Hand-over note: robotic layout instrument for interior fit-out

I spent a day with a firm that fits kitchens, stairs and ceilings. Two people measure a room by hand, then two people mark it out. They want one person to do both with a motorised 3D laser measuring and layout instrument. It stands in the room, measures points, and later shows any point of the plan as a red dot on wall, floor or ceiling. Demand is about 2,000 a year.

What they need:
- It stands on the floor or on a survey tripod with a 5/8-11 screw. The tripod's flat head is 150 mm across, with a 60 mm opening.
- Set down up to 2.5° off level in any direction, it levels itself within 30 s. Plumb lines and points straight overhead are daily work.
- It turns without end, and half a turn takes 5 s at most. It aims from 30° below the horizon, over the zenith, to 30° below on the far side.
- It works from 0.5 to 50 m, with the dot within 2 mm at 50 m. Laser class 2.
- The user sees on a tablet, by WLAN, where it aims. An infrared remote and a USB B cable work too.
- It runs 8 hours on its battery. It also works and charges from their 24 V, 2.5 A supply (5.5 x 2.1 mm plug).
- Site dust and splashes: IP54.
- People will turn it by hand and put it down hard. Nothing may break at a 15 g knock, and it must find its aim again without being set up anew.
- Packed, it goes into a case pocket 220 mm across and 270 mm deep. It weighs 3.5 kg at most.

# The design

**1. What the brief comes down to**

Two millimetres at 50 m is 8″ for everything together. On an angle disc read at 19 mm radius, 8″ is 0.7 µm, so play matters more than strength. About 2.2 kg will stand on the levelling mechanism. A 15 g knock on that is 2.2 × 9.81 × 15 = 324 N.

**2. Level the axes, don't just compute the lean**

A tilt sensor and arithmetic could correct a leaning instrument. But at 2.5° lean, a plumb line drawn up to 60° needs the pan axis to follow by 1.73 × 2.5 = 4.3°, and more towards the zenith. The sensor would also have to be right to 8″ in 9,000″. With a levelled stage, tilt alone draws a plumb line, and the sensor must be exact only near zero.

Three foot screws would level it but leave its heading loose. I use a cardan ring and two screws. Clearance spoils a plain cardan: 0.01 mm at 14 mm radius is about 150″ of heading. So 3 mm hardened pins lie in square holes standing on a corner. Springs and screws push up with about 4 × 50 N against 22 N of weight, which seats each pin with almost 90 N.

- **Travel:** the screws stand 70 mm out. 70 × tan 3.1° gives ±3.8 mm, which leaves margin over 2.5°.
- **Force:** the M5 x 0.5 screw needs about 70 N. The geared motor gives 0.022 N m × 3 × 0.9 / (2.34 mm × 0.232) = 109 N at a friction of 0.17.
- **Knock:** three disc springs under each thrust bearing give 1.2 mm and go flat at about 510 N.

**3. A waist that leans without opening**

At 3.1° a rim of 88 mm radius dips 4.8 mm. A plain gap that wide can't be kept dry. The stage's rim is therefore part of a ball of 89 mm radius, centred on the levelling pivot. It dips inside the lower ring, whose bore keeps at least 0.7 mm from the ball at every lean, and a foam band fills the slot. Cast posts stop the stage at 3.2 to 3.6°, before the covers touch.

**4. Head between two uprights**

A head on one arm would be smaller, but its bearings would stand about 20 mm apart, where 2 µm of error turns the axis by 21″. Between two uprights they stand 71 mm apart, and the same error gives 6″.

The tilt axis stands at 164 mm. The head's rounded corner then clears the saddle by almost 7 mm. At 30° down, the saddle's rounded front edge lies 9.2 mm under the line of sight, and the lens needs 8.7 mm.

**5. Drives that hold still and let go**

A 28 mm stepper on the pan axis itself gives 0.045 N m. Starting the upper part takes about 0.02 N m and the waist's pile tape about 0.06, so direct drive loses. It would also need current to hold. Single-start worms lock without current.

| | Pan | Tilt |
|---|---|---|
| Ratio | 120 | 90 |
| Motor speed at 45°/s | 900 rpm | 675 rpm |
| Clutch slips at | 0.4 N m | 0.1 N m |
| Motor torque then, at 33% efficiency | 0.010 N m | 0.0034 N m |
| Motor's rating at standstill | 0.045 N m | 0.016 N m |

Each bronze wheel sits between cork washers under a wave spring, so a hand slips the wheel and spares the teeth. Each motor and worm swing on a carrier. A 13 N spring presses the worm into mesh with about 4 N, which removes backlash, and a stop screw limits back-off to about 0.2 mm.

Absolute glass discs sit on the axes themselves, behind the clutches. After a slip the instrument still knows its angles. Two opposed readers on each disc cancel its eccentricity. Their 22 bits are 0.3″.

**6. One optical block**

Laser, camera, lens and filter share one milled aluminium bench, black anodised. A rhomboid prism brings the laser onto the camera's axis, so the picture shows the dot without parallax. The lens has a focal length of 42.5 mm and a facet for near echoes. A light guide feeds a second photodiode as the phase reference. The laser runs at 0.9 mW.

**7. Standing on floor and tripod**

Three rubber feet start at 76 mm radius, so the 150 mm tripod head passes between them. A faced metal sole, 100 mm across and 3 mm above the feet's soles, bears on that head outside its opening. The brass thread sits in the centre post, whose flange passes the screw's pull straight into the base plate.

**8. Power and leads**

- Two four-cell packs lie low in the base, beside the post: 14.4 V × 5.2 Ah = 74.9 Wh.
- A 12-way slip ring in the hollow spindle carries power and USB to the turning part.
- The head's flat cable leaves through the left trunnion. It lies untwisted at the zenith, so it twists only 125° each way.
- The WLAN stick and two infrared receivers sit under a plastic stub, above the metal.

**9. Making 2,000 a year**

- **Covers:** moulded PC-ABS, with foamed gaskets that stay on the covers.
- **Base plate, levelling plate, U-frame:** die-cast A380 with draft. Bearing bores and seats are machined afterwards.
- **Spindle, trunnions, worms:** turned stainless steel.
- **Wheels:** hobbed phosphor bronze.
- **Carriers, gimbal, bench:** milled aluminium, because their bores must agree.
- **Clutch plates, straps:** laser-cut stainless sheet; the plates' D-holes are broached.
- **Bought:** motors, bearings, discs, read heads, optics, slip ring, packs, wave washers, disc springs.

**10. Assembly and service**

1. Fit packs, boards, levelling drives and springs on the base plate.
2. Join post, gimbal and levelling plate. Add spindle, disc and slip ring, plug in its lead, and lower the stage. Add the tub.
3. Lower the U-frame with its bearings onto the spindle and lock it. Add clutch, wheel, readers and pan drive.
4. Align and close the head. Hold it in the frame and screw on the trunnions from outside.
5. Add the tilt drive, disc and boards, then inner covers, grips and outer covers.

For service, covers come off with their gaskets. Two screws reached from below free the post, and everything above the base lifts out.

**11. Check against the brief**

- **Floor and tripod:** met. The head has 1 mm of room each side between the feet.
- **Levelling from 2.5°:** the angle is met, with 3.1° of travel. From the transport lock on the rear stop posts, a screw runs 6.2 mm at worst, which takes about 21 s at 0.3 mm/s; whether it settles within 30 s is to be tested.
- **Endless turn; half a turn in 5 s:** the endless turn is met. Half a turn takes about 4.3 s with ramps, if the motor keeps enough torque at 900 rpm; to be tested.
- **30° below, both sides:** met, with 0.5 mm to spare between the lens's view and the saddle. The axis goes on to 35°, but there the saddle shades part of the lens.
- **0.5 to 50 m; 2 mm at 50 m:** to be tested. A 200-step motor moves pan by 54″ and tilt by 72″ a step, so the drivers run both at 16 microsteps (3.4″ and 4.5″).
- **Class 2:** 0.9 mW is under the 1 mW limit; to be measured.
- **Tablet, remote, USB, 24 V supply:** provided; to be tested.
- **8 hours:** met with new packs if the mean draw is 8 W, which has to be measured: 74.9 Wh then lasts 9.4 h. Eight hours take 64 Wh, so packs worn below 85% fall short and must be changed. This takes 18650 cells of 2.6 Ah: with 2.2 Ah the packs would hold 63.4 Wh and last 7.9 h, just too little. The price is that charging takes almost a fifth longer.
- **IP54:** to be tested.
- **15 g knock:** a sideways one puts 50 N + 324 N × height / 70 mm on one screw, the height being that of the centre of mass above the pivot. The disc springs have room for it up to 99 mm; that height has to be worked out, and the whole load path is to be tested.
- **Turned by hand:** clutches slip and the discs keep the angles; to be tested.
- **Case:** met. The stage leans in its transport lock, which makes about 195 mm across, and about 240 mm high at most.
- **3.5 kg:** the goal is 2.8 kg; adding up the pieces gives about 3.17 kg. Both are under the limit, but leads and the boards' small parts come on top of the 3.17 kg and have 0.33 kg left; to be weighed.

Weak spots that stay open: a sideways push of about 14 N at the very top can lift the stage off a screw at the end of its travel. The springs put it back, and the tilt sensor sees it; stronger levelling springs would raise the push that it takes, as far as the screws' 109 N allows, but can't rule it out. Changing the packs means lifting out the upper part; the firm must be asked whether that will do, or the base needs a battery door.

design.py (build123d, millimetres) builds the pieces and their assembly, and ends with product, the parts list, where each made piece names the folder of its shop programs. Its other words: bodies: what moves as one, the first standing still; joins: how the copies of a body hold; joints: a tree, each at 0 in the pose drawn; stops: copies that meet at the end of a range; couples: gears, screws, belts and cables; followers: pushed along until they touch; springs: their two ends; cables: drawn only; order: each copy with the way it comes from, and how far; show: about six seconds of the product at work; limbs: a latch, tab or flap that bends as part of its piece; yearly: how many are made in a year; spec: the ratings, loads, sizes and flows of such a product; drives: what moves each axis; tools: tool points with their payload. Part 1 of 4:

FILE: design.py
import math
from functools import cache

from build123d import *


# ---- Axes
PIVOT_Z = 46  # where the two levelling axes cross
TILT_Z = 164
LEVEL_RANGE, TILT_RANGE = 3.1, (-35, 215)

# ---- Base tub and waist
BODY_R, SHOULDER_Z = 93.3, 215.5
WALL, SEAM = 2, 0.1  # walls of the covers and the play at their edges
LIP, STRIP, STRIP_GAP = 1, 1.5, 1  # at a seam a lip shows, and behind it a bead of foam is squeezed by a third
SQUEEZE = (STRIP - STRIP_GAP) / 2  # a bead is drawn so far into each face
GROOVE = (0.4, 1.2)  # the thin covers hold their bead in a groove: the lip on each side, and its width
TUB_Z, TUB_WALL, TUB_R, TUB_BAND_Z, TUB_TOP = 4.5, 2.4, (91, 92.1), 36.3, 41.3
TUB_REBATE_R, TUB_REBATE_Z = 91.1, 38.3
SCALLOP_D, SCALLOP_SLOPE, SCALLOP_ANGLES = 73.6, 32, (-30, 90, 210)
MARK_W, MARK_DEEP, MARK_TOP = 1.0, 0.4, 19
FOOT_R, FOOT_ARC, FOOT_ANGLES = (76, 82), 40, (-90, 30, 150)  # a tripod's head of 150 passes between them
PEG_D, PEG_L, PEG_ARC = 3.5, 3, 13
DRAIN_D, DRAIN_R = 2, 70  # drains in the tub's floor, roofed by the base plate
LIP_R, LIP_Z, CONE_R = 89.7, 45.8, 88
BALL_R, BALL_FOOT, STAGE_Z = 89, 38, 48.2  # the stage's ball zone dips inside the lower ring
NECK_R, NECK_TOP = 85.3, 52.5
RIM_R, RIM_TOP = 83, 54.5  # the levelling plate's rim
WIPER = (6.5, 1.2)  # a foam band fills the slot up to the lip, and stays on the ball zone all round to 4 degrees
PILE = 1.8  # pile tape under the upper ring, pressed by a sixth
RING_Z, RING_TOP, RING_IN_R, RING_FLANGE_R = 50.3, 56.7, 86.3, 73.5

# ---- Upper housing
SHELL_R, SHELL_IN_R, SHELL_BAND_Z, SHELL_TOP, SHELL_BEVEL = 92.2, 89.5, 60.6, 113.7, 3
UPRIGHT_R, UPRIGHT_FRONT, UPRIGHT_ROUND, CORNER_R = 89.3, 79, 5.5, 11
UPRIGHT_BEVEL = (1.9, 0.6)  # along the inner cover: width, depth
CROWN, U_DRAFT, GRIP_DRAFT = 1, 0.8, 1  # draft of the shoulders, of the inner cover's edge and of the grips
U_EDGE = (39.5, 69.4, 220, 14)  # half width, bottom, radius of the bottom, radius of the corners
U_SLOT = (26.8, 80, 100, 10)
U_MOUTH = (63.5, 65, 400, 22)
U_EDGE_Y, U_SLOT_Y, U_MOUTH_Y = 78, 66, 93
HEM_ANGLE, HEM_ARC = 47.6, 29.2  # the bead under each upright cover
U_FLANGE_Y = UPRIGHT_FRONT - 1.3 * WALL - SEAM  # the outer covers bear on the inner cover's flange
GAP_X, RECESS_X, RECESS_Z = 23.5, 25.9, (133, 197)
SADDLE_Z, SADDLE_Y, SADDLE_ROUND = 125.8, 52, 6
GRIP_X, GRIP_Z, GRIP_STEP_Y, GRIP_Y, GRIP_ARCH_Z = 86, (86, 204), 41, 46.5, 180
GRIP_FLAT_Z, GRIP_LAP = (103, 192), 2.5
GRIP_ARCHES = ((72, 50.6, 43.5), (94, 31.2, 19.5))  # the bevel round the grip: x, half width, rise
NOTCH_Z, NOTCH_PITCH, NOTCH_R, NOTCH_DEEP, NOTCH_TURN, NOTCH_COUNT = 123.5, 17, 24, 1.1, 21, 4
PLUG_X, PLUG_Z, PLUG_D, PLUG_L = 60, (90.5, 175.5), 6.5, 7
BUBBLE_Y, BUBBLE_D, BUBBLE_TOP = 83, 12, 66
CAP_X, CAP_SIZE, CAP_TOP, CAP_NECK = 69.5, (25.5, 44), 221.5, (18, 35)
STUB_SIZE, STUB_TOP, CAP_WALL = (17.5, 35), 235, 1.8
CAP_SCREW_Y, CAP_BOARD_Z, KEY_D, CAP_STRIP = 12.5, 213, 12, (2, 6)
STUB_SCREW_Y, REMOTE_EYE, REMOTE_PITCH, REMOTE_Y, REMOTE_Z = 13, (6.8, 2.6, 5.3), 2.54, 9.1, 225  # two infrared receivers look out through the stub
LUG_Z, LUG = 156.5, (9, 3)  # grips and inner covers are screwed to the frame at this height; width and thickness of a grip's lugs
WELL_X, WELL_Y, WELL_D = 48, 66, (5.6, 8.2)  # the inner cover's screw wells, behind the upright covers

# ---- Head, about the tilt axis
HEAD_W, HEAD_H, HEAD_ROUND, HEAD_SEAM, HEAD_WALL = 50.6, 30, 2.5, -12.4, 1.6
HEAD_L = (28.5, 27.5)  # half length in the middle and at the sides
HEAD_DRAFT = 0.75  # up and down from the seam
LENS_X, LENS_D, LENS_FLAT_X = 12.7, 17.4, 6.3
WINDOW_X, WINDOW_H, BEZEL_W = -7.2, 11, 1.5
BAFFLE_W, BAFFLE_FOOT = 1, 2  # the rib between window and lens, and the gusset at its foot
BEZEL_STRIP, BEZEL_REBATE = (0.8, 3), 0.4  # the bead behind the bezel's lip
HOOD_H, HOOD_NOTCH, WINDOW_T = 1.4, (1.4, 2, 1), 1.5  # the ledge over the window; its notch: x, width, depth
LABEL_SIZE = (30, 26)
HEAD_RIB = (1, 1)  # inside the floor's bead, which lies wholly on the rim: width, height
TONGUE_TIP, TONGUE_FLANK, TONGUE_T = 13.7, 30, 2  # the floor's tongues close the arches up to the axis: half width at the top, lean of the flanks, thickness

# ---- Base
PLATE_Z, PLATE_R, PLATE_FLAT = (10, 13), 86, 77
CUP_R, CUP_WEB = (21.5, 25), (6, 9.5)  # carries the centre post
SOLE_R, SOLE_Z, SOLE_RIB, SOLE_RIBS = (46.5, 50), 3, 3.4, 8  # the faced sole that stands on a survey tripod's head (ISO 12858-2)
CUP_STRIP, CUP_STRIP_R = (2, 3), SOLE_R[1] - 0.6  # foam round the sole, on the tub's floor
TUB_SCREWS, TUB_SCREW_Z = [(-24, -64), (24, -64), (40, 60), (-40, 60)], 7.8
PORTS, PORT_Y = ((-10, 24.1, 17, 14), (11, 25.1, 14.4, 14.4)), 86.5  # on the axes of USB B and supply socket: x, z, width, height
PORT_CAP, PORT_Z, PORT_CAP_T = (42, 19), 24.7, 1.3
TAB, TAB_Y = (10, 9), 89.5  # the cap's pull tab stands 3 off the tub at its tip
TETHER_X, TETHER_W, STUD_D, STUD_Y = -31, 6.5, (3, 4.4), 82.7
TRIPOD_D, TRIPOD_PITCH = 15.875, 25.4 / 11  # 5/8-11 UNC, the survey tripod's thread
INSERT_D, INSERT_FLANGE, INSERT_Z = 20, 23.5, (3.5, 5, 18)
POST_D, POST_PILOT, POST_FLANGE, POST_FLANGE_Z, POST_FLATS, POST_SCREW_R = 25, 24, 38, 14, 25.2, 15.5
FORK_SLOT, FORK_W, FORK_Z = 10, 22, (33, 40)
PACK, PACK_X, PACK_Z = (67, 74, 19), 46.8, 14  # four 18650 cells side by side, in a bay of 68.4 x 76.3
PACK_BOARD, PACK_BOARD_X = (16, 50, 3), 23.5  # the protection board lies on the cells, clear of the strap
PAD = (55, 62, 5)
STRAP_ENDS, STRAP_W, STRAP_T = ((28, -41.5), (60, 41.5)), 9, 2
BOARD_Z, BOARD_T = 17, 1.6

# ---- Levelling
LEVEL_TURN, LEVER = -45, 70  # the axes lie on the diagonals
GIMBAL, GIMBAL_HOLE, GIMBAL_H = 34, (24, FORK_W + 0.1), 7
PIN_D, PIN_L, PIN_PRESS, VEE = 3, 12, 0.02, 3.1  # hardened pivots in square holes that stand on a corner; the levelling springs draw each into its V with 88 N, so nothing is set and wear leaves no play
YOKE_D, YOKE_Z, YOKE_HOLE, YOKE_SCREW_AT = 50, 41, (GIMBAL + 0.1, 36.6, 7.5), (21, 7)
PRESS, BOND = 0.03, 0.03  # by which pins and shanks are larger than their holes, and bonded bores larger than what they hold
LEVEL_MODULE, LEVEL_TEETH, LEVEL_GEAR_Z = 0.4, (20, 60), (32, 35.7)
LEVEL_CENTRES = LEVEL_MODULE * sum(LEVEL_TEETH) / 2 + 0.1  # the motor's screws may let it stand 0.1 nearer
SCREW_D, SCREW_PITCH, SCREW_FOOT, TRAVEL = 5, 0.5, 19.5, 3.8
STEM_D, STEM_FLATS, STEM_PLAY, TIP_R = 4.3, 3, 0.1, 10  # the screw's plain stem, and its hardened crown
JOURNAL_D, JOURNAL_Z, THRUST, THRUST_RACE, TOWER_D = 8, 19, (8, 16, 5), 1.5, 13  # the geared nut stands on a thrust ball bearing F8-16M
CUSHION, CUSHION_H, CUSHIONS = (8.2, 16, 0.6), 1, 3  # disc springs in series under that bearing take a knock: they give 1.2 and are flat at 510 N
THRUST_Z = LEVEL_GEAR_Z[0] - THRUST[2]
TOWER_Z = THRUST_Z - CUSHIONS * CUSHION_H
CAN_D, CAN_Z, EAR_Y, EAR_T, CAN_SHAFT, CAN_FLAT = 15, (13.3, 29.5), 10.5, 0.8, 3, 1
BRIDGE_Z, GUIDE_BOSS, LIMIT_T = (36.2, 38.2), (7.5, 2), 0.8
SCREW_Z = (SCREW_FOOT, BRIDGE_Z[0] - TRAVEL)  # the thread
SPRING_D, SPRING_WIRE, SPRING_COILS, SPRING_Z, SPRING_FREE = 11.5, 1.4, 11, 20, 45  # 50 N each: the stage stays on its screws under 20 N at the shoulders
SPRING_STOP_Z, STOP_POST_Z, STOP_POST_D, STOP_POST_R, STOP_POST_ANGLES = 41.6, 41.5, 3.5, 83.2, (0, 62, 118, 180, 270)  # they stop the stage at 3.2 to 3.6 degrees, whichever way it leans
STAGE_T, DOME_R, DOME_Z, SEAT_D = 2.5, 30, (51, 55.5), (5, 8)
RIB_T, RIB_APART, RIB_TOP, RIB_FOOT = 2.6, (18, 8), 55.2, 41.5  # two ribs on each arm, above and below the web; how far apart at hub and rim
RIB_FULL, RIB_END, SKIRT_R, STAGE_WINDOW = (34, 48), (66, 82), 28.4, (55, 39)  # how far the lower and the upper ribs keep their depth, and where they run out; the skirt round the yoke; the windows
RING_SCREW_R, STAGE_SCREW_R, STAGE_FLANGE_R = 77, 79, 76

# ---- Pan
PAN_BEARING, PAN_BEARING_Z = (20, 32, 7), (65, 88)  # 6804
SPINDLE_PILOT, SPINDLE_FLANGE, SPINDLE_FLANGE_Z, SPINDLE_SCREW_R = 16, 42, 59, 16.5
SPINDLE_NECK, SPINDLE_FLAT, SPINDLE_BORE, SPINDLE_TOP = 18, 7.8, 11.5, 113
SLIP_RING, SLIP_RING_Z = (12.5, 19), 88
PAN_DISC, DISC_T = (SPINDLE_FLANGE, 70), 1.5  # the spindle's flange centres it
PAN_TRACK, TILT_TRACK, READ_HEAD = 32.5, 19, (7, 6, 3.5)  # where the readers look at the discs
PAN_WHEEL_Z, LOCK_NUT_D, WASHER_T, CLUTCH_PLATE_T, WAVE_H = (102.5, 107.5), 36, 0.5, 2, 1
KEYED_PLAY = 0.02  # of the broached D-holes that slide on their shafts
PAN_WEB = (54, 2.5)  # the dish in the pan wheel: diameter, and what it leaves
RETAINER_D, RETAINER_T, RETAINER_SCREW_R = (26, 46), 1.5, 20
WAVE_WASHER_OD = 31.6  # outer diameter
WAVE_WASHER_ID = 26.4  # inner diameter
WAVE_WASHER_T = 0.4  # sheet thickness
WAVE_WASHER_HIGH = 1.6  # working height, as drawn
HUB_MOUTH_Z = PAN_BEARING_Z[0] - WAVE_WASHER_HIGH  # this washer lies on the retainer, and preloads both bearings through the lower outer ring, which slides in the hub

# ---- U-frame
DECK_R, DECK_Z, DECK_FALL, PAD_Z = 89.3, (58, 61.2), 0.8, 62.5
DECK_WINDOWS = [(x, y) for x in (-47, 47) for y in (-47, 47)]
HUB_D, HUB_TOP, HUB_HOLE, HUB_RECESS = 39, 97, 28, 24
WEB_X, WEB_T, WEB_LEAN = 30.6, 2.6, 0.85
TRAY_X, TRAY_Y, TRAY_TOP, TRAY_T, TRAY_DRAFT = 66, (19, 39), 200, 2.2, (1, 1.7)
BOARD_X = TRAY_X + 1.5  # the boards' posts stand proud of the trays' rims
TRAY_FLARE = {1: (121, 129), -1: (97, 105)}  # where the right and the left upright widen
SEAT_Y, BOSS_X = (19, 42), 38  # where the covers and the cartridges bear
GRIP_POST_Z = (135, 187)
MAST, MAST_Z, CLIP, CLIP_REACH = (18, -39.5), 109, (7, 7, 1), 7.5  # carries the clip for the leads under the saddle: bore, width, thickness

# ---- Tilt; places along the axis count from the middle
TILT_BEARING, TILT_BEARING_X = (12, 21, 5), 33  # 6801
BENCH_W, BENCH_H, BENCH_Y, BENCH_WALL = 46, 22, (24.5, 15.5), 4.5
FLANGE_D, FLANGE_X, FLANGE_SCREW_R, PILOT_D = 23, 25.5, 9.2, 10
TRUNNION_D, TRUNNION_FLAT, TRUNNION_BORE, TRUNNION_X = 10, 4, 5.5, (46.5, 62)
CARTRIDGE_D, CARTRIDGE_FLANGE, CARTRIDGE_X, CARTRIDGE_SCREW_R = 25, 35, (26.3, 42), 15
CHEEK_HOLE, ARCH_D = CARTRIDGE_D + 2 * STRIP_GAP, FLANGE_D + 2 * STRIP_GAP
SNAP_RING_X, SNAP_RING = (31.4, 32.5), (18.3, 21.8, 1)  # the groove, and the ring in it
TILT_WHEEL_X, CLUTCH_D, FINGER, STOP_D, STOP_R = (49, 55), 22, (17, 5), (3, 5), 14.2
STOP_ANGLES = (TILT_RANGE[0] - 23.5, TILT_RANGE[1] + 23.5)  # 3 degrees past each end
TILT_DISC, TILT_DISC_X, READER_X = (16, 44), 49.5, 56

# ---- Worm drives, along the worm from where it meets the wheel
PAN = dict(module=0.5, teeth=120, worm=10, thread=6.5, set=3, corner=4.2, side=28, long=28, holes=23, screw=2.5, tapped=3.5, pilot=22, shaft=5, out=20, face=26, far=13, base=(19, 14.5), slab=(14.5, 6.5, 26.5), pivot=(5, 22), pivot_l=25, stop=(-10, -17))
TILT = dict(module=0.4, teeth=90, worm=8, thread=5.5, set=2.5, corner=3, side=20, long=28, holes=16, screw=2, tapped=2.5, pilot=15, shaft=4, out=15, face=21, far=12, base=(14, 10.5), slab=(11.5, 3.5, 28.8), pivot=(4, 24), pivot_l=20, stop=(-7.7, -12))
WORM_BEARING, CARRIER_WALL, SENSOR_CAP, BACKLASH = (4, 9, 4), 3, 5, 0.015  # 684
# Each carrier swings on a shoulder screw that stands on the pitch line, so that the worm's thrust doesn't turn it; a second one lets the worm back off by 0.2 at most
PIVOT_SCREW, STOP_SCREW = (5, 4, 5, 8, 4), (4, 3, 4, 6, 3)  # shoulder, thread, its length, head, its height
PIVOT_PLAY, STOP_PLAY, STOP_LIFT, MESH_IN = 0.1, 0.35, 0.25, 0.04  # play on the pivot, which the spring takes up; play round the stop, and over and under it; by which the sprung worm closes the backlash
PIVOT_END_PLAY = 0.2  # under the pivot screw's head, so that it never clamps the carrier
WORM_SPRING = dict(d=4.2, wire=0.6, coils=10, free=16, fitted=10.7, x=-3, hole=4.5, deep=6)  # 13 N seat the pivot, and hold the worm on both flanks with about 4 N

# ---- Optics and sensors
LASER_X, LASER, CAMERA, PRISM, PRISM_Y = -9, (6, 11), (7, 12), (15, 6), 17.5
LASER_BORE = LASER[0] + 0.3  # room to aim the laser along the camera's axis before its glue is cured
GUIDE_D, GUIDE_AT, DIODE_H = 1.5, (-4.8, 2.5), 1  # the inner reference path
ECHO_BOOT = (6, 10, 4)  # black sponge, squeezed to 3 between bench and board
BOOT_ROOM, BOOT_WALL, BOOT_NECK = (2.2, 4.6, DIODE_H + 0.3), 0.8, (3.2, 5)
RECEIVER_BORES, RECEIVER_Y = ((12.6, -12), (10, -1), (6, 14)), 13
LENS_T, LENS_EDGE, FACET = 2.6, 0.8, (3, 4, 0.15)  # f 42.5
FOCUS_SHIM = (4.4, 20, 0.5)  # picked from 0.2 to 0.8, 41.1 behind the lens
GLASS_SEAT, COLLAR_D, BLOCK_Y = 1.3, LENS_D - 0.2, -5
HEAD_SCREWS, HEAD_SCREW_Z = [(-19.5, -19), (19.5, -19), (16.3, 22.2), (-16.3, 22.2)], -12.8  # the rear bosses pass inside the range board's screws
SENSOR_Y, SENSOR_SCREWS = -57, [(-15, -6), (-15, 6), (15, 0)]
BUBBLE_SCREWS = [(-11, 0), (11, 0)]

# ---- Boards: size, screw holes, slots for the outer sockets' legs, and sockets as ways, x, y, turn (0 opens to -y), side
PORT_BOARD = dict(size=(64, 40), holes=[(-27, -16.5), (27, -16.5), (27, 10), (-27, 10)], screw=2.5, legs=[(-16, 14.2, 2.3, 2.3), (-4, 14.2, 2.3, 2.3), (11, 10.8, 3, 1), (11, 16.8, 3, 1), (6.3, 13.8, 1, 3)],
                  sockets={"J3": (6, -6.1, -16.5, 0, 1), "J4": (6, 6.1, -16.5, 0, 1), "J5": (12, -28.5, -3.25, -90, 1), "J6": (12, 28.5, -3.25, 90, 1)})
DRIVER_BOARD = dict(size=(44, 40), holes=[(-9, -16), (9, -16), (13, 16), (-13, 16)], screw=2.5, sockets={"J1": (12, 0, 16.5, 180, 1), "J2": (8, 18.5, 0, 90, 1), "J3": (8, -18.5, 0, -90, 1)})
MAIN_BOARD = dict(size=(48, 132), holes=[(-9, -59), (9, -59), (-9, -16), (9, -16), (-19, 58), (19, 58)], screw=2.5,
                  sockets={"J1": (12, -20.5, -26, -90, 1), "J2": (12, -20.5, -5, -90, 1), "J3": (8, -20.5, 15, -90, 1), "J4": (6, -20.5, 33, -90, 1), "J5": (4, -20.5, 48.5, -90, 1), "J6": (4, -20.5, -50, -90, 1), "J7": (4, -20.5, -60, -90, 1),
                           "J8": (4, 20.5, -60, 90, 1), "J9": (4, 20.5, -50, 90, 1), "J10": (4, 20.5, 13, 90, 1), "J11": (4, 10, 62.5, 180, 1)})
READER_BOARD = dict(size=(22, 15.8), middle=(0, 2.85), holes=[(-7.5, 7.5), (7.5, 7.5)], screw=2, sockets={"J1": (4, -7.5, 0, -90, 1)})
CAP_HOLE = 2.7  # clears the tapping screws of stub and key cap
KEY_BOARD = dict(size=(20, 44), holes=[(0, -CAP_SCREW_Y), (0, CAP_SCREW_Y)], screw=2, hole=CAP_HOLE, sockets={"J1": (4, 0, -3, 180, -1)})
RADIO_BOARD = dict(size=(20, 44), holes=[(0, -STUB_SCREW_Y), (0, STUB_SCREW_Y)], screw=2, hole=CAP_HOLE, legs=[(1.3, -6.6, 2.3, 1.3), (1.3, 6.6, 2.3, 1.3), (-2.9, 0, 1.3, 2.3)], sockets={"J1": (6, -3.5, -18.7, 0, -1)})
LINK_BOARD = dict(size=(36, 22), holes=[(-13.5, 6), (5.5, 6)], screw=2.5, sockets={"J1": (8, 14.5, 0, 90, 1)})
RANGE_BOARD = dict(size=(46, 22), holes=[(-20.7, -7), (20.7, 7)], screw=2, hole=2.7, sockets={})  # it is shifted to the strongest echo, then screwed and staked
RANGE_SOCKET_X, RANGE_LEADS, LINK_SOCKET_Y = -10, {"J2": (-2.5, -7.4), "J3": (0.4, 7.4)}, -5.5
PORT_BOARD_Y, LEVEL_BOARD_Y, DRIVER_BOARD_Z, MAIN_BOARD_Z, LINK_BOARD_Z = 62, -60, 89, 132, 184


UP, DOWN = (0, 0, 1), (0, 0, -1)
ON_Z = (Align.CENTER, Align.CENTER, Align.MIN)
PITCH = {2: 0.4, 2.5: 0.45, 3: 0.5, 4: 0.7}
CLEAR = {2: 2.4, 2.5: 2.9, 3: 3.4}


def tan(degrees):
    return math.tan(math.radians(degrees))


def polar(r, degrees):
    return r * math.cos(math.radians(degrees)), r * math.sin(math.radians(degrees))


def circle_of(r, count, first=0):
    return [polar(r, first + k * 360 / count) for k in range(count)]


def corners(x, y, about=(0, 0)):
    return [(about[0] + i * x, about[1] + j * y) for i, j in ((-1, -1), (1, -1), (1, 1), (-1, 1))]


def chamfered(points):
    """The corners of a closed outline; a third number is the chamfer of that corner."""
    out = []
    for before, here, after in zip([points[-1], *points], points, [*points[1:], points[0]]):
        p = Vector(*here[:2])
        out += [tuple(p + (Vector(*q[:2]) - p).normalized() * here[2])[:2] for q in (before, after)] if len(here) > 2 else [here]
    return out


def outline(points, plane=Plane.XZ):
    """A sketch of straight lines; a third number is the radius of that corner."""
    with BuildSketch(plane) as sketch:
        with BuildLine():
            Polyline(*[p[:2] for p in points], close=True)
        make_face()
        for p in points:
            if len(p) > 2:
                fillet(sketch.vertices().sort_by_distance(p[:2])[0], p[2])
    return sketch.sketch


def turn(points, mode=Mode.ADD):
    """Revolves the half section (r, z) about Z."""
    revolve(outline(chamfered(points)), Axis.Z, mode=mode)


def posts(places, d, root, tip, draft=1.5, plane=Plane.XY, stock=0, mode=Mode.ADD):
    """Drafted posts or cored holes from root to tip along the plane's normal, d across at the tip."""
    way, length = math.copysign(1, tip - root), abs(tip - root)
    with Locations(*[Plane(plane.from_local_coords((*p, root)), z_dir=plane.z_dir * way) for p in places]):
        if draft:
            Cone(d / 2 + length * tan(draft), d / 2 - stock * tan(draft), length + stock, align=ON_Z, mode=mode)
        else:
            Cylinder(d / 2, length + stock, align=ON_Z, mode=mode)


def bores(places, d, start, end, plane=Plane.XY):
    posts(places, d, start, end, 0, plane, mode=Mode.SUBTRACT)


def taps(places, level, along, d, depth, through=False, plane=Plane.XY):
    """Tapped holes as (mouth, direction, thread, depth, through)."""
    return [(tuple(plane.from_local_coords((*p, level))), tuple(plane.z_dir * along), d, depth, through) for p in places]


def tap(holes):
    """Cuts tapped holes; a blind one is drilled three pitches deeper."""
    threads, drilled = [], []
    for mouth, along, d, depth, through in holes:
        start = Plane(mouth, z_dir=along).offset(-0.2)
        threads.append(Solid.make_cylinder(d / 2, depth + 0.2 + 0.2 * through, start))
        if not through:
            drilled.append(Solid.make_cylinder((d - PITCH[d]) / 2, depth + 0.2 + 3 * PITCH[d], start))
    for cutters in filter(None, (threads, drilled)):
        add(cutters, mode=Mode.SUBTRACT)


def ring(inner, outer, height):
    with BuildPart() as part:
        with BuildSketch():
            Circle(outer / 2)
            Circle(inner / 2, mode=Mode.SUBTRACT)
        extrude(amount=height)
    return part.part


def front_plane(y):
    """Across the line of sight, y in front of the axes."""
    return Plane.XZ.offset(y)


# ---- Where the units lie
LEVEL = Plane.XY.rotated((0, 0, LEVEL_TURN))  # axis B is its x, axis A its y
LIFTS = [Plane((*polar(LEVER, LEVEL_TURN + a), 0), x_dir=(*polar(1, LEVEL_TURN + b), 0), z_dir=UP) for a, b in ((0, -90), (-90, 0))]  # x leads from screw to motor
LEFT = Plane((0, 0, TILT_Z), x_dir=(0, -1, 0), z_dir=(-1, 0, 0))
RIGHT = Plane((0, 0, TILT_Z), x_dir=(0, 1, 0), z_dir=(1, 0, 0))
PAN_WORM = Plane((0, (PAN["module"] * PAN["teeth"] + PAN["worm"]) / 2 - MESH_IN, sum(PAN_WHEEL_Z) / 2), x_dir=(0, -1, 0), z_dir=(-1, 0, 0))
TILT_WORM = Plane((-sum(TILT_WHEEL_X) / 2, MESH_IN - (TILT["module"] * TILT["teeth"] + TILT["worm"]) / 2, TILT_Z), x_dir=(0, 1, 0), z_dir=UP)
PORT_PLANE, LEVEL_BOARD_PLANE = (Plane((0, y, BOARD_Z), x_dir=(1, 0, 0), z_dir=UP) for y in (PORT_BOARD_Y, LEVEL_BOARD_Y))
DRIVER_PLANE, LINK_PLANE = (Plane((-BOARD_X, 0, z), x_dir=LEFT.x_dir, z_dir=LEFT.z_dir) for z in (DRIVER_BOARD_Z, LINK_BOARD_Z))
MAIN_PLANE = Plane((BOARD_X, 0, MAIN_BOARD_Z), x_dir=RIGHT.x_dir, z_dir=RIGHT.z_dir)
READERS = [*(Plane((0, s * PAN_TRACK, PAD_Z), x_dir=(s, 0, 0), z_dir=UP) for s in (-1, 1)), *(Plane((READER_X, 0, TILT_Z + s * TILT_TRACK), x_dir=(0, s, 0), z_dir=RIGHT.z_dir) for s in (-1, 1))]
RADIO_PLANE, KEY_PLANE = (Plane((s * CAP_X, 0, CAP_BOARD_Z - BOARD_T), x_dir=(1, 0, 0), z_dir=UP) for s in (-1, 1))
RANGE_PLANE = Plane((0, BENCH_Y[1] + FOCUS_SHIM[2] + BOARD_T, TILT_Z), x_dir=(1, 0, 0), z_dir=(0, -1, 0))
WELLS = [Plane((0, s * BUBBLE_Y, DECK_Z[1]), x_dir=(-s, 0, 0), z_dir=UP) for s in (-1, 1)]  # the bubble in front
SENSOR_PLANE = Plane((0, SENSOR_Y, PAD_Z), x_dir=(1, 0, 0), z_dir=UP)


def seen_from(plane, owner, places):
    """Places on the plane owner, in the x and y of the plane."""
    return [tuple(plane.to_local_coords(owner.from_local_coords(p)))[:2] for p in places]


POST_SCREWS, SPINDLE_SCREWS = circle_of(POST_SCREW_R, 2, 90 - LEVEL_TURN), circle_of(SPINDLE_SCREW_R, 4, 45)
STAGE_SCREWS, RETAINER_SCREWS = circle_of(STAGE_SCREW_R, 4, 60), circle_of(RETAINER_SCREW_R, 4, 45)
RING_SCREWS = [polar(RING_SCREW_R, a) for a in (0, 72, 108, 180, 252, 288)]
FLANGE_SCREWS, CARTRIDGE_SCREWS = [polar(FLANGE_SCREW_R, a) for a in (0, 130, 230)], [polar(CARTRIDGE_SCREW_R, a) for a in (35, 145, 270)]  # uneven, so that each fits one way only
YOKE_SCREWS = corners(*YOKE_SCREW_AT)
STOPS = [polar(STOP_R, a) for a in STOP_ANGLES]
EARS = [(LEVEL_CENTRES, -EAR_Y), (LEVEL_CENTRES, EAR_Y)]
TOWERS, SPRING_SEATS = ([polar(LEVER, LEVEL_TURN + a) for a in pair] for pair in ((0, -90), (180, 90)))
MOTOR_POSTS = [p for lift in LIFTS for p in seen_from(Plane.XY, lift, EARS)]
STRAP_POSTS = [(s * x, y) for s in (1, -1) for x, y in STRAP_ENDS]
BOARD_POSTS = seen_from(Plane.XY, PORT_PLANE, PORT_BOARD["holes"]) + seen_from(Plane.XY, LEVEL_BOARD_PLANE, DRIVER_BOARD["holes"])


# ======== Covers of the base


def scallop_plane(angle, inset=0):
    x, y = polar(1, angle)
    return Plane((SCALLOP_D * x, SCALLOP_D * y, TUB_Z), z_dir=(x * tan(SCALLOP_SLOPE), y * tan(SCALLOP_SLOPE), -1)).offset(-inset)


@cache
def tub_body(inset=0):
    """The tub's outside, or what lies so far within it."""
    with BuildPart() as body:
        top = [(TUB_R[1] - inset, TUB_TOP + 1), (0, TUB_TOP + 1)] if inset else [(TUB_R[1], TUB_BAND_Z - 1.2), (BODY_R - 0.1, TUB_BAND_Z), (BODY_R, TUB_TOP), (0, TUB_TOP)]
        turn([(0, TUB_Z + inset), (TUB_R[0] - inset, TUB_Z + inset), *top])
        for angle in SCALLOP_ANGLES:
            split(bisect_by=scallop_plane(angle, inset), keep=Keep.BOTTOM)
    return body.part


PEGS = [polar(sum(FOOT_R) / 2, angle + side * PEG_ARC) for angle in FOOT_ANGLES for side in (-1, 1)]


def port_outline(x, z, width, height, grow=0):
    with BuildSketch(front_plane(-BODY_R)) as sketch:
        with Locations((x, z)):
            RectangleRounded(width + 2 * grow, height + 2 * grow, min(width, height) / 4 + grow)
    return sketch.sketch


def make_base_tub():
    with BuildPart() as marks:  # centring marks at 90 degrees
        with PolarLocations(SCALLOP_D + 12, 4, 45):
            Box(20, MARK_W, MARK_TOP, align=ON_Z)
        add(tub_body(MARK_DEEP), mode=Mode.SUBTRACT)
        Cylinder(SCALLOP_D + 3.5, MARK_TOP, align=ON_Z, mode=Mode.SUBTRACT)
    with BuildPart() as tub:
        add(tub_body())
        add(tub_body(TUB_WALL), mode=Mode.SUBTRACT)
        posts([(0, 0)], 2 * TUB_REBATE_R, TUB_TOP, TUB_REBATE_Z, 0, mode=Mode.SUBTRACT)
        add(marks.part, mode=Mode.SUBTRACT)
        posts(PEGS, PEG_D + 3.5, TUB_Z + 1, PLATE_Z[0])
        bores(PEGS, PEG_D, TUB_Z, TUB_Z + PEG_L + 0.3)
        posts(TUB_SCREWS, 10, TUB_Z + 1, PLATE_Z[0])
        posts(TUB_SCREWS, 6.4, TUB_Z, TUB_SCREW_Z, mode=Mode.SUBTRACT)
        bores(TUB_SCREWS, CLEAR[3], TUB_Z, PLATE_Z[0])
        bores([(0, 0)], 2 * SOLE_R[1] + 0.3, TUB_Z, PLATE_Z[0])
        bores([polar(DRAIN_R, angle) for angle in FOOT_ANGLES], DRAIN_D, TUB_Z, PLATE_Z[0])
        for port in PORTS:  # openings for the plugs
            extrude(port_outline(*port), 7, taper=1.5, mode=Mode.SUBTRACT)
        bores([(TETHER_X, PORT_Z)], STUD_D[0], -BODY_R, -STUD_Y, Plane.XZ)
    return tub.part


def make_port_cap():
    """Shuts both openings against the weather with two hollow plugs; it peels off by its tab, and hangs on its tether."""
    (width, height), (stem, barb) = PORT_CAP, STUD_D
    with BuildPart() as hollows:
        for port in PORTS:
            extrude(port_outline(*port, -0.9), 7, taper=1.5)
        add(tub_body(), mode=Mode.INTERSECT)
    with BuildPart() as cap:
        with BuildSketch(front_plane(-BODY_R - 1)):
            with Locations((0, PORT_Z)):
                RectangleRounded(width, height, 4)
            with Locations((TETHER_X / 2, PORT_Z)):
                SlotCenterToCenter(-TETHER_X, TETHER_W)
        extrude(amount=11)
        add(tub_body(), mode=Mode.SUBTRACT)
        for port in PORTS:
            extrude(port_outline(*port, 0.2), BODY_R - PORT_Y - 1.5, taper=1.5)
        posts([(TETHER_X, PORT_Z)], stem, -BODY_R, -STUD_Y, 0, Plane.XZ)
        with Locations(Plane((TETHER_X, STUD_Y, PORT_Z), z_dir=(0, -1, 0))):
            Cone(barb / 2, stem / 2 - 0.4, 2.5, align=ON_Z)
        turn([(0, TUB_Z), (TUB_R[0] + PORT_CAP_T, TUB_Z), (TUB_R[1] + PORT_CAP_T, TUB_BAND_Z), (0, TUB_BAND_Z)], Mode.INTERSECT)
        add(hollows.part, mode=Mode.SUBTRACT)
        with BuildSketch(front_plane(-TAB_Y - PORT_CAP_T)):
            with Locations((width / 2 - 1, PORT_Z)):
                RectangleRounded(TAB[0] + 1, TAB[1], 2, align=(Align.MIN, Align.CENTER))
        extrude(amount=PORT_CAP_T)
    return cap.part


def make_foot():
    with BuildPart() as foot:
        section = outline([(FOOT_R[0], TUB_Z), (FOOT_R[0] + 0.2, 0, 1), (FOOT_R[1] - 0.2, 0, 1), (FOOT_R[1], TUB_Z)], Plane.XZ.rotated((0, 0, -FOOT_ARC / 2)))
        revolve(section, Axis.Z, FOOT_ARC)
        posts([polar(sum(FOOT_R) / 2, side * PEG_ARC) for side in (-1, 1)], PEG_D - 0.1, TUB_Z, TUB_Z + PEG_L, 0)
    return foot.part


def make_lower_ring():
    with BuildPart() as part:
        spigot = TUB_REBATE_R - 0.15
        turn([(LIP_R + 0.1, TUB_REBATE_Z + 0.3), (spigot, TUB_REBATE_Z + 0.3), (spigot, TUB_TOP), (BODY_R, TUB_TOP), (BODY_R - 0.05, TUB_TOP + 1.2), (LIP_R + 0.7, LIP_Z), (LIP_R, LIP_Z)])
    return part.part


def make_stage_ring():
    """The stage's rim: a ball zone about the levelling pivot, whose top carries on the lower ring's cone."""
    with BuildPart() as part:
        with BuildSketch(Plane.XZ):
            with Locations((0, PIVOT_Z)):
                Circle(BALL_R)
            Polygon((STAGE_FLANGE_R, STAGE_Z), (STAGE_FLANGE_R, STAGE_Z - 2), (BALL_R - 2.35, STAGE_Z - 2), (BALL_R - 2.2, BALL_FOOT), (BALL_R + 1, BALL_FOOT), (BALL_R + 1, STAGE_Z - 2.2), (CONE_R, STAGE_Z), align=None, mode=Mode.INTERSECT)
        revolve(axis=Axis.Z)
        turn([(RIM_R + 0.5, STAGE_Z), (NECK_R, STAGE_Z), (NECK_R - 0.1, NECK_TOP), (RIM_R + 0.6, NECK_TOP)])  # the neck at the bottom of the waist's groove
        bores(STAGE_SCREWS, CLEAR[2.5], STAGE_Z - 2, STAGE_Z)
    return part.part


def make_upper_ring():
    with BuildPart() as part:
        turn([(RING_IN_R, RING_Z), (CONE_R, RING_Z), (BODY_R - 0.05, RING_TOP - 1.1), (BODY_R, RING_TOP), (BODY_R - 2.2, RING_TOP + 0.2), (BODY_R - 2.3, RING_TOP - 0.6), (RING_IN_R + 2.9, RING_Z + 3.7), (RING_IN_R + 1.9, RING_Z + 3.7), (RING_IN_R + 1.8, DECK_Z[0]),
              (RING_FLANGE_R, DECK_Z[0]), (RING_FLANGE_R, DECK_Z[0] - 2), (RING_IN_R - 0.15, DECK_Z[0] - 2)])
        bores(RING_SCREWS, CLEAR[2.5], DECK_Z[0] - 2, DECK_Z[0])
    return part.part


# ======== Covers of the upper part: front halves; the rear ones are the same, turned round


def u_outline(sizes, y, grow=0):
    half, bottom, sweep, corner = sizes[0] + grow, sizes[1] - grow, sizes[2] + grow, sizes[3] + grow
    with BuildSketch(front_plane(y)) as sketch:
        with Locations((0, bottom + sweep)):
            Circle(sweep)
        with Locations((0, bottom - 1)):
            Rectangle(2 * half, SHOULDER_Z + 11 - bottom, align=(Align.CENTER, Align.MIN), mode=Mode.INTERSECT)
        fillet([v for v in sketch.vertices() if v.Y < SHELL_TOP and abs(v.X) > 1], corner)
    return sketch.sketch


@cache
def u_opening(grow=0):
    """What the inner cover takes up between the outer covers."""
    with BuildPart() as body:
        loft([u_outline(U_EDGE, U_MOUTH_Y, grow - 0.15), u_outline(U_EDGE, -1, grow + U_DRAFT)], ruled=True)
    return body.part


@cache
def u_mouth(grow=0, back=0):
    """The bevel that leads from the lower shell to the inner cover."""
    with BuildPart() as body:
        loft([u_outline(U_EDGE, U_EDGE_Y + 0.5 - back, grow), u_outline(U_MOUTH, U_MOUTH_Y, grow)], ruled=True)
    return body.part


def seam_room(body, inset, width):
    """What lies so far within a cover, across the seam between front and rear."""
    with BuildPart() as room:
        extrude(section(body(inset), Plane.XZ, mode=Mode.PRIVATE), width / 2, both=True)
    return room.part


def seam_band(body, lip, width, across):
    """The groove in a cover's edge at the seam, or the bead that lies in it."""
    with BuildPart() as band:
        add(seam_room(body, lip, across))
        add(seam_room(body, lip + width, 2 * across), mode=Mode.SUBTRACT)
    return band.part


def crown_plane(inset=0):
    return Plane((0, 0, SHOULDER_Z - inset), x_dir=(1, 0, 0), z_dir=(0, -tan(CROWN), 1))


@cache
def grip_window(grow=0, ledge=SHELL_TOP + SEAM):
    """The outline of the right side grip, drawn through the wall."""
    with BuildPart() as body:
        for x in (GRIP_ARCHES[0][0], BODY_R + 8):
            out = grow + (GRIP_X - x) * tan(GRIP_DRAFT)
            low, high, step, half = GRIP_Z[0] - out, GRIP_Z[1] + out, GRIP_STEP_Y + out, GRIP_Y + out
            with BuildSketch(Plane.YZ.offset(x)):
                with BuildLine():
                    Spline((0, high), (0.58 * half, high - 2.5), (0.82 * half, high - 7), (0.96 * half, high - 14.5), (half, GRIP_ARCH_Z), tangents=((1, -0.03), (0, -1)))
                    Polyline((half, GRIP_ARCH_Z), (half, ledge - out + 0.2), (step, ledge - out), (step, low + 17))
                    TangentArc((step, low + 17), (step - 15, low + 0.6), tangent=(0, -1))
                    Line((step - 15, low + 0.6), (0, low))
                    mirror(about=Plane.YZ)
                make_face()
        loft(ruled=True)
    return body.part


@cache
def cap_opening(grow=0):
    """The hole in the shoulder for the stub or the key cap."""
    with BuildPart() as body:
        with BuildSketch(Plane.XY.offset(CAP_BOARD_Z - 2)):
            with Locations((CAP_X, 0)):
                Ellipse(CAP_NECK[0] / 2 + grow, CAP_NECK[1] / 2 + grow)
        extrude(amount=20)
    return body.part


def plug_y(r):
    return math.sqrt(r ** 2 - PLUG_X ** 2)


def screw_well(places, seat, mouth):
    """Wells for the covers' screws, which end on the frame at seat."""
    posts(places, PLUG_D - 2 * (mouth - seat - 2) * tan(0.5), mouth + 5, seat + 2, 0.5, Plane.XZ, mode=Mode.SUBTRACT)
    bores(places, CLEAR[2.5], seat - 1, seat + 2, Plane.XZ)


def screw_boss(body, z, seat, mouth):
    """The boss round a well on the right; its end leans as the frame's drafted flange does."""
    with BuildPart() as boss:
        posts([(PLUG_X, z)], 8.7, mouth + 6, seat - 1, 0.5, Plane.XZ)
        split(bisect_by=Plane((PLUG_X, -seat, z), z_dir=(tan(TRAY_DRAFT[0]), -1, 0)), keep=Keep.TOP)
        add(body, mode=Mode.INTERSECT)
    return boss.part


@cache
def shell_body(inset=0):
    with BuildPart() as body:
        if inset:
            turn([(0, RING_TOP - 1), (SHELL_R - inset, RING_TOP - 1), (SHELL_R - inset, SHELL_TOP - SHELL_BEVEL - 0.5), (0, SHELL_TOP - SHELL_BEVEL - 0.5)])
        else:
            turn([(0, RING_TOP + 0.4), (SHELL_IN_R - 0.6, RING_TOP + 0.4), (BODY_R, RING_TOP), (BODY_R, SHELL_BAND_Z), (SHELL_R, SHELL_BAND_Z + 1.4), (SHELL_R, SHELL_TOP - SHELL_BEVEL), (UPRIGHT_R, SHELL_TOP - 0.2),
                  (UPRIGHT_R - WALL - SEAM, SHELL_TOP), (UPRIGHT_R - WALL - SEAM, SHELL_TOP + 2.5), (UPRIGHT_R - WALL - 2, SHELL_TOP + 2.8), (0, SHELL_TOP + 2.8)])
    return body.part


@cache
def upright_body(inset=0):
    """The yellow uprights' outside, or what lies so far within it."""
    with BuildPart() as body:
        posts([(0, 0)], 2 * (UPRIGHT_R - inset), SHELL_TOP - 5, SHOULDER_Z + 10, 0)
        split(bisect_by=crown_plane(inset), keep=Keep.BOTTOM)
        fillet(body.edges().sort_by(Axis.Z)[-1], UPRIGHT_ROUND - inset)
        front, top = UPRIGHT_FRONT - 1.3 * inset, SHOULDER_Z + 0.3 - inset
        side = outline([(1, SHELL_TOP - 6), (1, top), (-front, top - front * tan(CROWN), CORNER_R - inset), (-front, SHELL_TOP - 6)], Plane.YZ)
        extrude(side, BODY_R, both=True, mode=Mode.INTERSECT)
    return body.part


def front_room(inset):
    """What lies so far within the uprights, carried on down behind the lower shell's bevel."""
    with BuildPart() as room:
        add(upright_body(inset))
        with Locations((0, 0, SHELL_BAND_Z)):
            Box(2 * U_EDGE[0] + 3, UPRIGHT_FRONT - 1.3 * inset, SHELL_TOP - SHELL_BAND_Z, align=(Align.CENTER, Align.MAX, Align.MIN))
    return room.part


@cache
def edge_room(grow):
    """Behind the lips of the outer covers, along the inner cover's right edge."""
    with BuildPart() as room:
        add(front_room(LIP))
        add(u_opening(grow), mode=Mode.INTERSECT)
        split(bisect_by=Plane.YZ.offset(BUBBLE_D / 2), keep=Keep.TOP)
    return room.part


@cache
def grip_room(grow, inset=LIP):
    """Behind the lips of the covers, round the right grip."""
    with BuildPart() as room:
        turn([(0, RING_TOP), (SHELL_R - inset, RING_TOP), (SHELL_R - inset, SHELL_TOP - SHELL_BEVEL - 0.4 * inset), (UPRIGHT_R - inset, SHELL_TOP - 0.2 - 0.4 * inset), (UPRIGHT_R - inset, SHOULDER_Z), (0, SHOULDER_Z)])
        add(grip_window(grow), mode=Mode.INTERSECT)
    return room.part


def bubble_well(grow=0):
    """The conical well round the bubble, open to the rear."""
    with BuildPart() as body:
        with BuildSketch(Plane.XY.offset(BUBBLE_TOP - 4)):
            with Locations((0, 10 - BUBBLE_Y)):
                SlotCenterToCenter(20, BUBBLE_D + 0.3 + 2 * grow, rotation=90)
        with BuildSketch(Plane.XY.offset(BUBBLE_TOP + 7)):
            with Locations((0, 10 - BUBBLE_Y)):
                SlotCenterToCenter(20, BUBBLE_D + 9 + 2 * grow, rotation=90)
        loft(ruled=True)
    return body.part


WELL_SEAL_Z, WELL_SEAL_SLOPE = (63.9, 66.5), 9


def make_well_seal():
    """Grips the bubble or the receiver, and fills the well up to the inner cover."""
    with BuildPart() as seal:
        add(bubble_well(0.25))
        split(bisect_by=Plane.XY.offset(WELL_SEAL_Z[0]), keep=Keep.TOP)
        split(bisect_by=Plane((0, -BUBBLE_Y, WELL_SEAL_Z[1]), z_dir=(0, -tan(WELL_SEAL_SLOPE), 1)), keep=Keep.BOTTOM)
        split(bisect_by=front_plane(U_EDGE_Y - 2), keep=Keep.TOP)
        bores([(0, -BUBBLE_Y)], BUBBLE_D - 0.5, DECK_Z[1], SHELL_TOP)
    return seal.part


def make_lower_shell():
    tongue_r = UPRIGHT_R - WALL - 1.7
    with BuildPart() as room:
        turn([(0, RING_TOP - 1), (SHELL_IN_R, RING_TOP - 1), (SHELL_IN_R, SHELL_TOP - 4.2), (tongue_r, SHELL_TOP - 0.6), (tongue_r, SHELL_TOP + 4), (0, SHELL_TOP + 4)])
        add(u_mouth(2.5, 2.3), mode=Mode.SUBTRACT)
    with BuildPart() as shell:
        add(shell_body())
        split(bisect_by=Plane.XZ, keep=Keep.TOP)
        add(room.part, mode=Mode.SUBTRACT)
        with Locations((0, 0, SHELL_TOP - 0.25)):  # the tongue stops short of the inner cover
            Box(2 * U_EDGE[0] + 18, 2 * BODY_R, 10, align=ON_Z, mode=Mode.SUBTRACT)
        add(u_mouth(), mode=Mode.SUBTRACT)
        add(u_opening(SEAM), mode=Mode.SUBTRACT)
        extrude(u_outline(U_EDGE, U_FLANGE_Y + SEAM, 2.5), -10, taper=-2, mode=Mode.SUBTRACT)  # room for the inner cover's flange
        add(bubble_well(), mode=Mode.SUBTRACT)
        add(seam_room(shell_body, LIP, STRIP_GAP), mode=Mode.SUBTRACT)
        boss = screw_boss(shell_body(1), PLUG_Z[0], SEAT_Y[0], plug_y(SHELL_R))
        for turned in (0, 180):
            for cut in (grip_window(SEAM), grip_room(STRIP_GAP)):
                add(cut, rotation=(0, 0, turned), mode=Mode.SUBTRACT)
        add([edge_room(STRIP_GAP), edge_room(STRIP_GAP).mirror(Plane.YZ)], mode=Mode.SUBTRACT)
        add([boss, boss.mirror(Plane.YZ)])
        screw_well([(side * PLUG_X, PLUG_Z[0]) for side in (-1, 1)], SEAT_Y[0], plug_y(SHELL_R))
    return shell.part


def upright_bevel(inset=0):
    """What the bevel takes off an upright cover's inner edge."""
    inner, outer = ((U_EDGE[0] + k * UPRIGHT_BEVEL[0], (1 - k) * UPRIGHT_BEVEL[1] + inset - UPRIGHT_FRONT) for k in (-1, 2))
    with BuildPart() as wedge:
        extrude(outline([inner, outer, (inner[0], outer[1])], Plane.XY), SHOULDER_Z, dir=UP)
    return wedge.part


def make_upright_cover_a():
    """Front right and rear left."""
    def below(lift):
        return [(0, SHELL_TOP - 6), (UPRIGHT_R + 2, SHELL_TOP - 6), (UPRIGHT_R + 2, SHELL_TOP - 0.3 + lift), (UPRIGHT_R - 9, SHELL_TOP + 0.7 + lift), (0, SHELL_TOP + 0.7 + lift)]

    with BuildPart() as hem:
        turn(below(STRIP_GAP - SEAM))
        add(upright_body(LIP), mode=Mode.INTERSECT)
    with BuildPart() as cover:
        add(upright_body())
        add(upright_body(WALL), mode=Mode.SUBTRACT)
        with Locations((U_EDGE[0] - 5, -SEAM / 2, SHELL_TOP - 6)):
            Box(BODY_R, BODY_R, SHOULDER_Z, align=(Align.MIN, Align.MAX, Align.MIN), mode=Mode.INTERSECT)
        turn(below(0), Mode.SUBTRACT)
        add(u_opening(SEAM), mode=Mode.SUBTRACT)
        add(upright_bevel(), mode=Mode.SUBTRACT)
        add(grip_window(SEAM, SHELL_TOP - 3), mode=Mode.SUBTRACT)
        add(cap_opening(SEAM), mode=Mode.SUBTRACT)
        for rebate in (seam_band(upright_body, *GROOVE, STRIP_GAP), edge_room(STRIP_GAP), grip_room(STRIP_GAP), hem.part):
            add(rebate, mode=Mode.SUBTRACT)
        add(screw_boss(upright_body(1), PLUG_Z[1], SEAT_Y[1], plug_y(UPRIGHT_R)))
        screw_well([(PLUG_X, PLUG_Z[1])], SEAT_Y[1], plug_y(UPRIGHT_R))
    return cover.part


def make_upright_cover_b():
    """Front left and rear right."""
    with BuildPart() as cover:
        add(make_upright_cover_a())
        mirror(about=Plane.YZ, mode=Mode.REPLACE)
    return cover.part

@cache
def cheek_body(inset=0):
    """Cheeks and saddle as a solid, wider than the inner cover, or what lies so far within them."""
    slot_y, flare = U_SLOT_Y - 0.4 * inset, 1.8
    far = tuple(a + flare * (b - a) for a, b in zip(U_SLOT, U_EDGE))
    with BuildPart() as slot:
        loft([u_outline(U_SLOT, slot_y, inset), u_outline((GAP_X, U_SLOT[1] + 1.5, *U_SLOT[2:]), -1.5, inset)], ruled=True)
        recess = []
        for y, x, wider in ((-1.5, RECESS_X, 0), (U_SLOT_Y - 2, RECESS_X + 0.6, 1.2)):
            x, low, high = x + inset, RECESS_Z[0] - wider - 0.4 * inset, RECESS_Z[1] + wider + 0.2 * inset
            half = [(x - 4, low - 3), (x, low), (x, high), (x - 4, high + 10)]
            recess.append(outline(half + [(-u, v) for u, v in half[::-1]], front_plane(y)))
        loft(recess, ruled=True)
        top, rake = SADDLE_Z - inset, (U_SLOT_Y - 0.5 - SADDLE_Y) / (SADDLE_Z - U_SLOT[1])
        saddle = [(3, top + 3 * tan(CROWN)), (inset - SADDLE_Y, top - SADDLE_Y * tan(CROWN), SADDLE_ROUND - inset), (inset + 0.5 - U_SLOT_Y - 10 * rake, U_SLOT[1] - 10), (3, U_SLOT[1] - 10)]
        extrude(outline(saddle, Plane.YZ), U_EDGE[0], both=True, mode=Mode.SUBTRACT)
    with BuildPart() as body:
        with Locations((0, bool(inset), SHELL_BAND_Z + 3 - bool(inset))):
            Box(2 * U_EDGE[0] + 12 + bool(inset), U_EDGE_Y + 8.5, SHOULDER_Z, align=(Align.CENTER, Align.MAX, Align.MIN))
        split(bisect_by=crown_plane(inset), keep=Keep.BOTTOM)
        loft([u_outline(U_SLOT, slot_y, inset), u_outline(far, slot_y + flare * (U_EDGE_Y - U_SLOT_Y), inset)], ruled=True, mode=Mode.SUBTRACT)
        fillet([e for e in body.edges() if e.center().Z > SHOULDER_Z - 8 and abs(e.tangent_at().X) > 0.4 and abs(e.tangent_at().Y) > 0.4], CORNER_R - inset)
        add(slot.part, mode=Mode.SUBTRACT)
    return body.part


WELL_SEAT_Y = SEAT_Y[1] + (PLUG_X - WELL_X) * tan(TRAY_DRAFT[0])
WELL_WEB = [(RECESS_X + 1.4, -WELL_SEAT_Y - 0.8), (WELL_X - 3.2, -WELL_SEAT_Y - 0.8), (WELL_X - 3.5, -WELL_Y), (U_EDGE[0] + 4, -WELL_Y), (U_EDGE[0] + 3.8, 2.8 - U_EDGE_Y), (U_EDGE[0] - 0.7, 2.8 - U_EDGE_Y), (RECESS_X + 1.8, 1 - U_SLOT_Y)]


def cheek_well():
    """The well for the inner cover's right screw, on a web from the cheek; its end leans as the frame's rib does."""
    with BuildPart() as well:
        half = (WALL - 0.3) / 2
        web = [(-y, LUG_Z + way * (half + (y - WELL_SEAT_Y) * tan(0.5))) for y, way in ((WELL_SEAT_Y, -1), (WELL_SEAT_Y, 1), (U_EDGE_Y, 1), (U_EDGE_Y, -1))]
        extrude(outline(web, Plane.YZ), WELL_X, dir=(1, 0, 0))
        extrude(outline(WELL_WEB, Plane.XY), SHOULDER_Z, dir=UP, mode=Mode.INTERSECT)
        posts([(WELL_X, LUG_Z)], WELL_D[1], WELL_Y, WELL_SEAT_Y - 1, 0.5, Plane.XZ)
        split(bisect_by=Plane((WELL_X, -WELL_SEAT_Y, LUG_Z), z_dir=(tan(TRAY_DRAFT[0]), -1, 0)), keep=Keep.TOP)
        posts([(WELL_X, LUG_Z)], WELL_D[0], WELL_Y, WELL_SEAT_Y + WALL, 0.5, Plane.XZ, mode=Mode.SUBTRACT)
        bores([(WELL_X, LUG_Z)], CLEAR[2.5], WELL_SEAT_Y - 1, WELL_SEAT_Y + WALL, Plane.XZ)
    return well.part


def make_inner_cover():
    well = cheek_well()
    with BuildPart() as flange:  # lies behind the edges of the outer covers
        extrude(u_outline(U_EDGE, U_FLANGE_Y, 2.2), U_EDGE_Y - 3.6 - U_FLANGE_Y)
        with Locations((0, 2.8 - U_EDGE_Y, BUBBLE_TOP - 1.8)):  # closes the bubble's well
            Box(BUBBLE_D + 8, 1.6, 5, align=ON_Z)
        extrude(u_outline(U_EDGE, U_EDGE_Y, -1.2), -5, mode=Mode.SUBTRACT)
        split(bisect_by=Plane((0, -U_EDGE_Y, RECESS_Z[1]), z_dir=(0, -0.05, 1)), keep=Keep.BOTTOM)
    with BuildPart() as cover:
        add(cheek_body())
        add(cheek_body(WALL), mode=Mode.SUBTRACT)
        add(u_opening(), mode=Mode.INTERSECT)
        add([flange.part, well, well.mirror(Plane.YZ)])
        add(seam_band(cheek_body, *GROOVE, STRIP_GAP), mode=Mode.SUBTRACT)
        bores([(0, TILT_Z)], CHEEK_HOLE, -U_EDGE[0], U_EDGE[0], Plane.YZ)
    return cover.part


@cache
def grip_body(inset=0):
    """The right side grip's outside, or what lies so far within it."""
    arches = []
    for x, half, rise in GRIP_ARCHES:
        with BuildSketch(Plane.YZ.offset(x - 1.4 * inset)) as arch:
            with Locations((0, GRIP_ARCH_Z)):
                Ellipse(half, rise)
                Rectangle(2 * half, GRIP_ARCH_Z - GRIP_Z[0] + 10, align=(Align.CENTER, Align.MAX))
        arches.append(arch.sketch)
    x, (low, high) = GRIP_X - inset, GRIP_FLAT_Z
    recess = [(x + 12, high + 7 + inset), (x, high + 0.5 * inset, 4 + inset), (x, low - 6 - 0.6 * inset, 12 + inset), (x + 12, low - 16 - inset)]
    with BuildPart() as body:
        loft(arches, ruled=True)
        Cylinder(SHELL_R - inset, SHOULDER_Z, align=ON_Z, rotation=(0, 0, 180), mode=Mode.INTERSECT)
        extrude(outline(recess), BODY_R, both=True, mode=Mode.SUBTRACT)
    return body.part


GRIP_BACK_R = SHELL_IN_R - SEAM - 1.8
GRIP_BACK = [(0, GRIP_Z[0] - 5), (GRIP_BACK_R, GRIP_Z[0] - 5), (GRIP_BACK_R, SHELL_TOP - 3.5), (UPRIGHT_R - WALL - SEAM - 1.8, SHELL_TOP - 1), (UPRIGHT_R - WALL - SEAM - 1.8, SHOULDER_Z), (0, SHOULDER_Z)]


def make_side_grip():
    inner_r, edge_y = UPRIGHT_R - WALL - SEAM, math.sqrt(SHELL_R ** 2 - GRIP_X ** 2)
    with BuildPart() as flange:  # lies behind the upright covers and the lower shells
        posts([(0, 0)], 2 * (SHELL_IN_R - SEAM), GRIP_Z[0] - GRIP_LAP + 0.4, SHELL_TOP - 5, 0)
        posts([(0, 0)], 2 * inner_r, SHELL_TOP + 4, GRIP_Z[1] + GRIP_LAP - 0.4, 0)
        add(grip_window(GRIP_LAP), mode=Mode.INTERSECT)
        add(grip_window(-1), mode=Mode.SUBTRACT)
    with BuildPart() as room:
        add(grip_body(WALL))
        add(grip_window(-WALL), mode=Mode.INTERSECT)
    with BuildPart() as back:
        revolve(outline(GRIP_BACK, Plane.YZ), Axis.Z)
        split(bisect_by=Plane.YZ.offset(GRIP_X - WALL - 0.3), keep=Keep.BOTTOM)
        posts([(0, 0)], 2 * GRIP_BACK_R, GRIP_Z[0] - 5, GRIP_Z[0] + 3, 0)
    with BuildPart() as props:  # they pass the hand's squeeze to the frame
        for y, z in ((side * (TRAY_Y[1] - 1.5), z) for side in (-1, 1) for z in GRIP_POST_Z):
            with BuildSketch(Plane.YZ.offset(GRIP_X)):
                with Locations((y, z)):
                    Rectangle(6, 2)
            extrude(amount=TRAY_X - GRIP_X, taper=0.7)
        Cylinder(SHELL_R - WALL + 0.3, SHOULDER_Z, align=ON_Z, mode=Mode.INTERSECT)
        split(bisect_by=Plane.YZ.offset(GRIP_X - WALL + 0.5), keep=Keep.BOTTOM)
    with BuildPart() as lug:  # the lugs pass the instrument's weight to the frame
        lean = (GRIP_X - PLUG_X) * tan(TRAY_DRAFT[0])
        with BuildSketch(Plane.YZ.offset(GRIP_X)):
            with Locations((SEAT_Y[1] + LUG[1] / 2, LUG_Z)):
                Rectangle(LUG[1] + 2 * lean, LUG[0] + 2 * lean)
        extrude(amount=PLUG_X - LUG[0] / 2 - GRIP_X, taper=TRAY_DRAFT[0])
        split(bisect_by=Plane((GRIP_ARCHES[0][0] - 1.4, GRIP_ARCHES[0][1], 0), z_dir=(GRIP_ARCHES[0][1] - GRIP_ARCHES[1][1], GRIP_ARCHES[1][0] - GRIP_ARCHES[0][0], 0)), keep=Keep.BOTTOM)
        bores([(PLUG_X, LUG_Z)], CLEAR[2.5], 0, -GRIP_Y, Plane.XZ)
    with BuildPart() as grip:
        add(grip_body())
        add(grip_window(), mode=Mode.INTERSECT)
        add(flange.part)
        add(room.part, mode=Mode.SUBTRACT)
        add(back.part, mode=Mode.SUBTRACT)
        dx, dy = polar(NOTCH_R - NOTCH_DEEP, NOTCH_TURN)
        with Locations(*[Plane((GRIP_X + dx, side * (edge_y + dy), NOTCH_Z + k * NOTCH_PITCH), x_dir=UP, z_dir=(-dy, side * dx, 0)) for side in (-1, 1) for k in range(NOTCH_COUNT)]):
            Cylinder(NOTCH_R, GRIP_Y, mode=Mode.SUBTRACT)  # finger notches, right across the rim
        add([props.part, lug.part, lug.part.mirror(Plane.XZ)])
    return grip.part


PLUG_SLOPE = PLUG_X / plug_y((UPRIGHT_R + SHELL_R) / 2)


def make_plug():
    """Along its own z; the face leans as the cover does."""
    with BuildPart() as plug:
        posts([(0, 0)], PLUG_D - 0.15, PLUG_L, -PLUG_L, 0.7)
        split(bisect_by=Plane((0, 0, 0), z_dir=(PLUG_SLOPE, 0, 1)), keep=Keep.BOTTOM)
        turn([(0, 0.6 - PLUG_L), (PLUG_D / 2 - 0.2, 0.6 - PLUG_L), (PLUG_D / 2 + 0.2, 2 - PLUG_L), (PLUG_D / 2 + 0.2, 2.6 - PLUG_L), (PLUG_D / 2 - 0.2, 3 - PLUG_L), (0, 3 - PLUG_L)])  # the bead that grips and seals
        with BuildPart(mode=Mode.SUBTRACT):
            posts([(0, 0)], PLUG_D - 3.2, -PLUG_L, PLUG_L / 2, 1)
            split(bisect_by=Plane((0, 0, -2), z_dir=(PLUG_SLOPE, 0, 1)), keep=Keep.BOTTOM)
    return plug.part


def oval(size, z, grow=0):
    with BuildSketch(Plane.XY.offset(z)) as sketch:
        Ellipse(size[0] / 2 + grow, size[1] / 2 + grow)
    return sketch.sketch


def cap_flange():
    """The oval foot that stub and key cap share; a board screwed under it traps the shoulder's wall."""
    with BuildPart() as part:
        loft([oval(CAP_SIZE, SHOULDER_Z, 0.2), oval(CAP_SIZE, CAP_TOP - 1.5)], ruled=True)
        loft([oval(CAP_SIZE, CAP_TOP - 1.5), oval(CAP_SIZE, CAP_TOP, -1.2)], ruled=True)
        loft([oval(CAP_SIZE, SHOULDER_Z, -1.4), oval(CAP_SIZE, CAP_TOP - CAP_WALL, -1.7)], ruled=True, mode=Mode.SUBTRACT)
        loft([oval(CAP_NECK, CAP_BOARD_Z, -0.1), oval(CAP_NECK, CAP_TOP - 1, 0.1)], ruled=True)
    return part.part
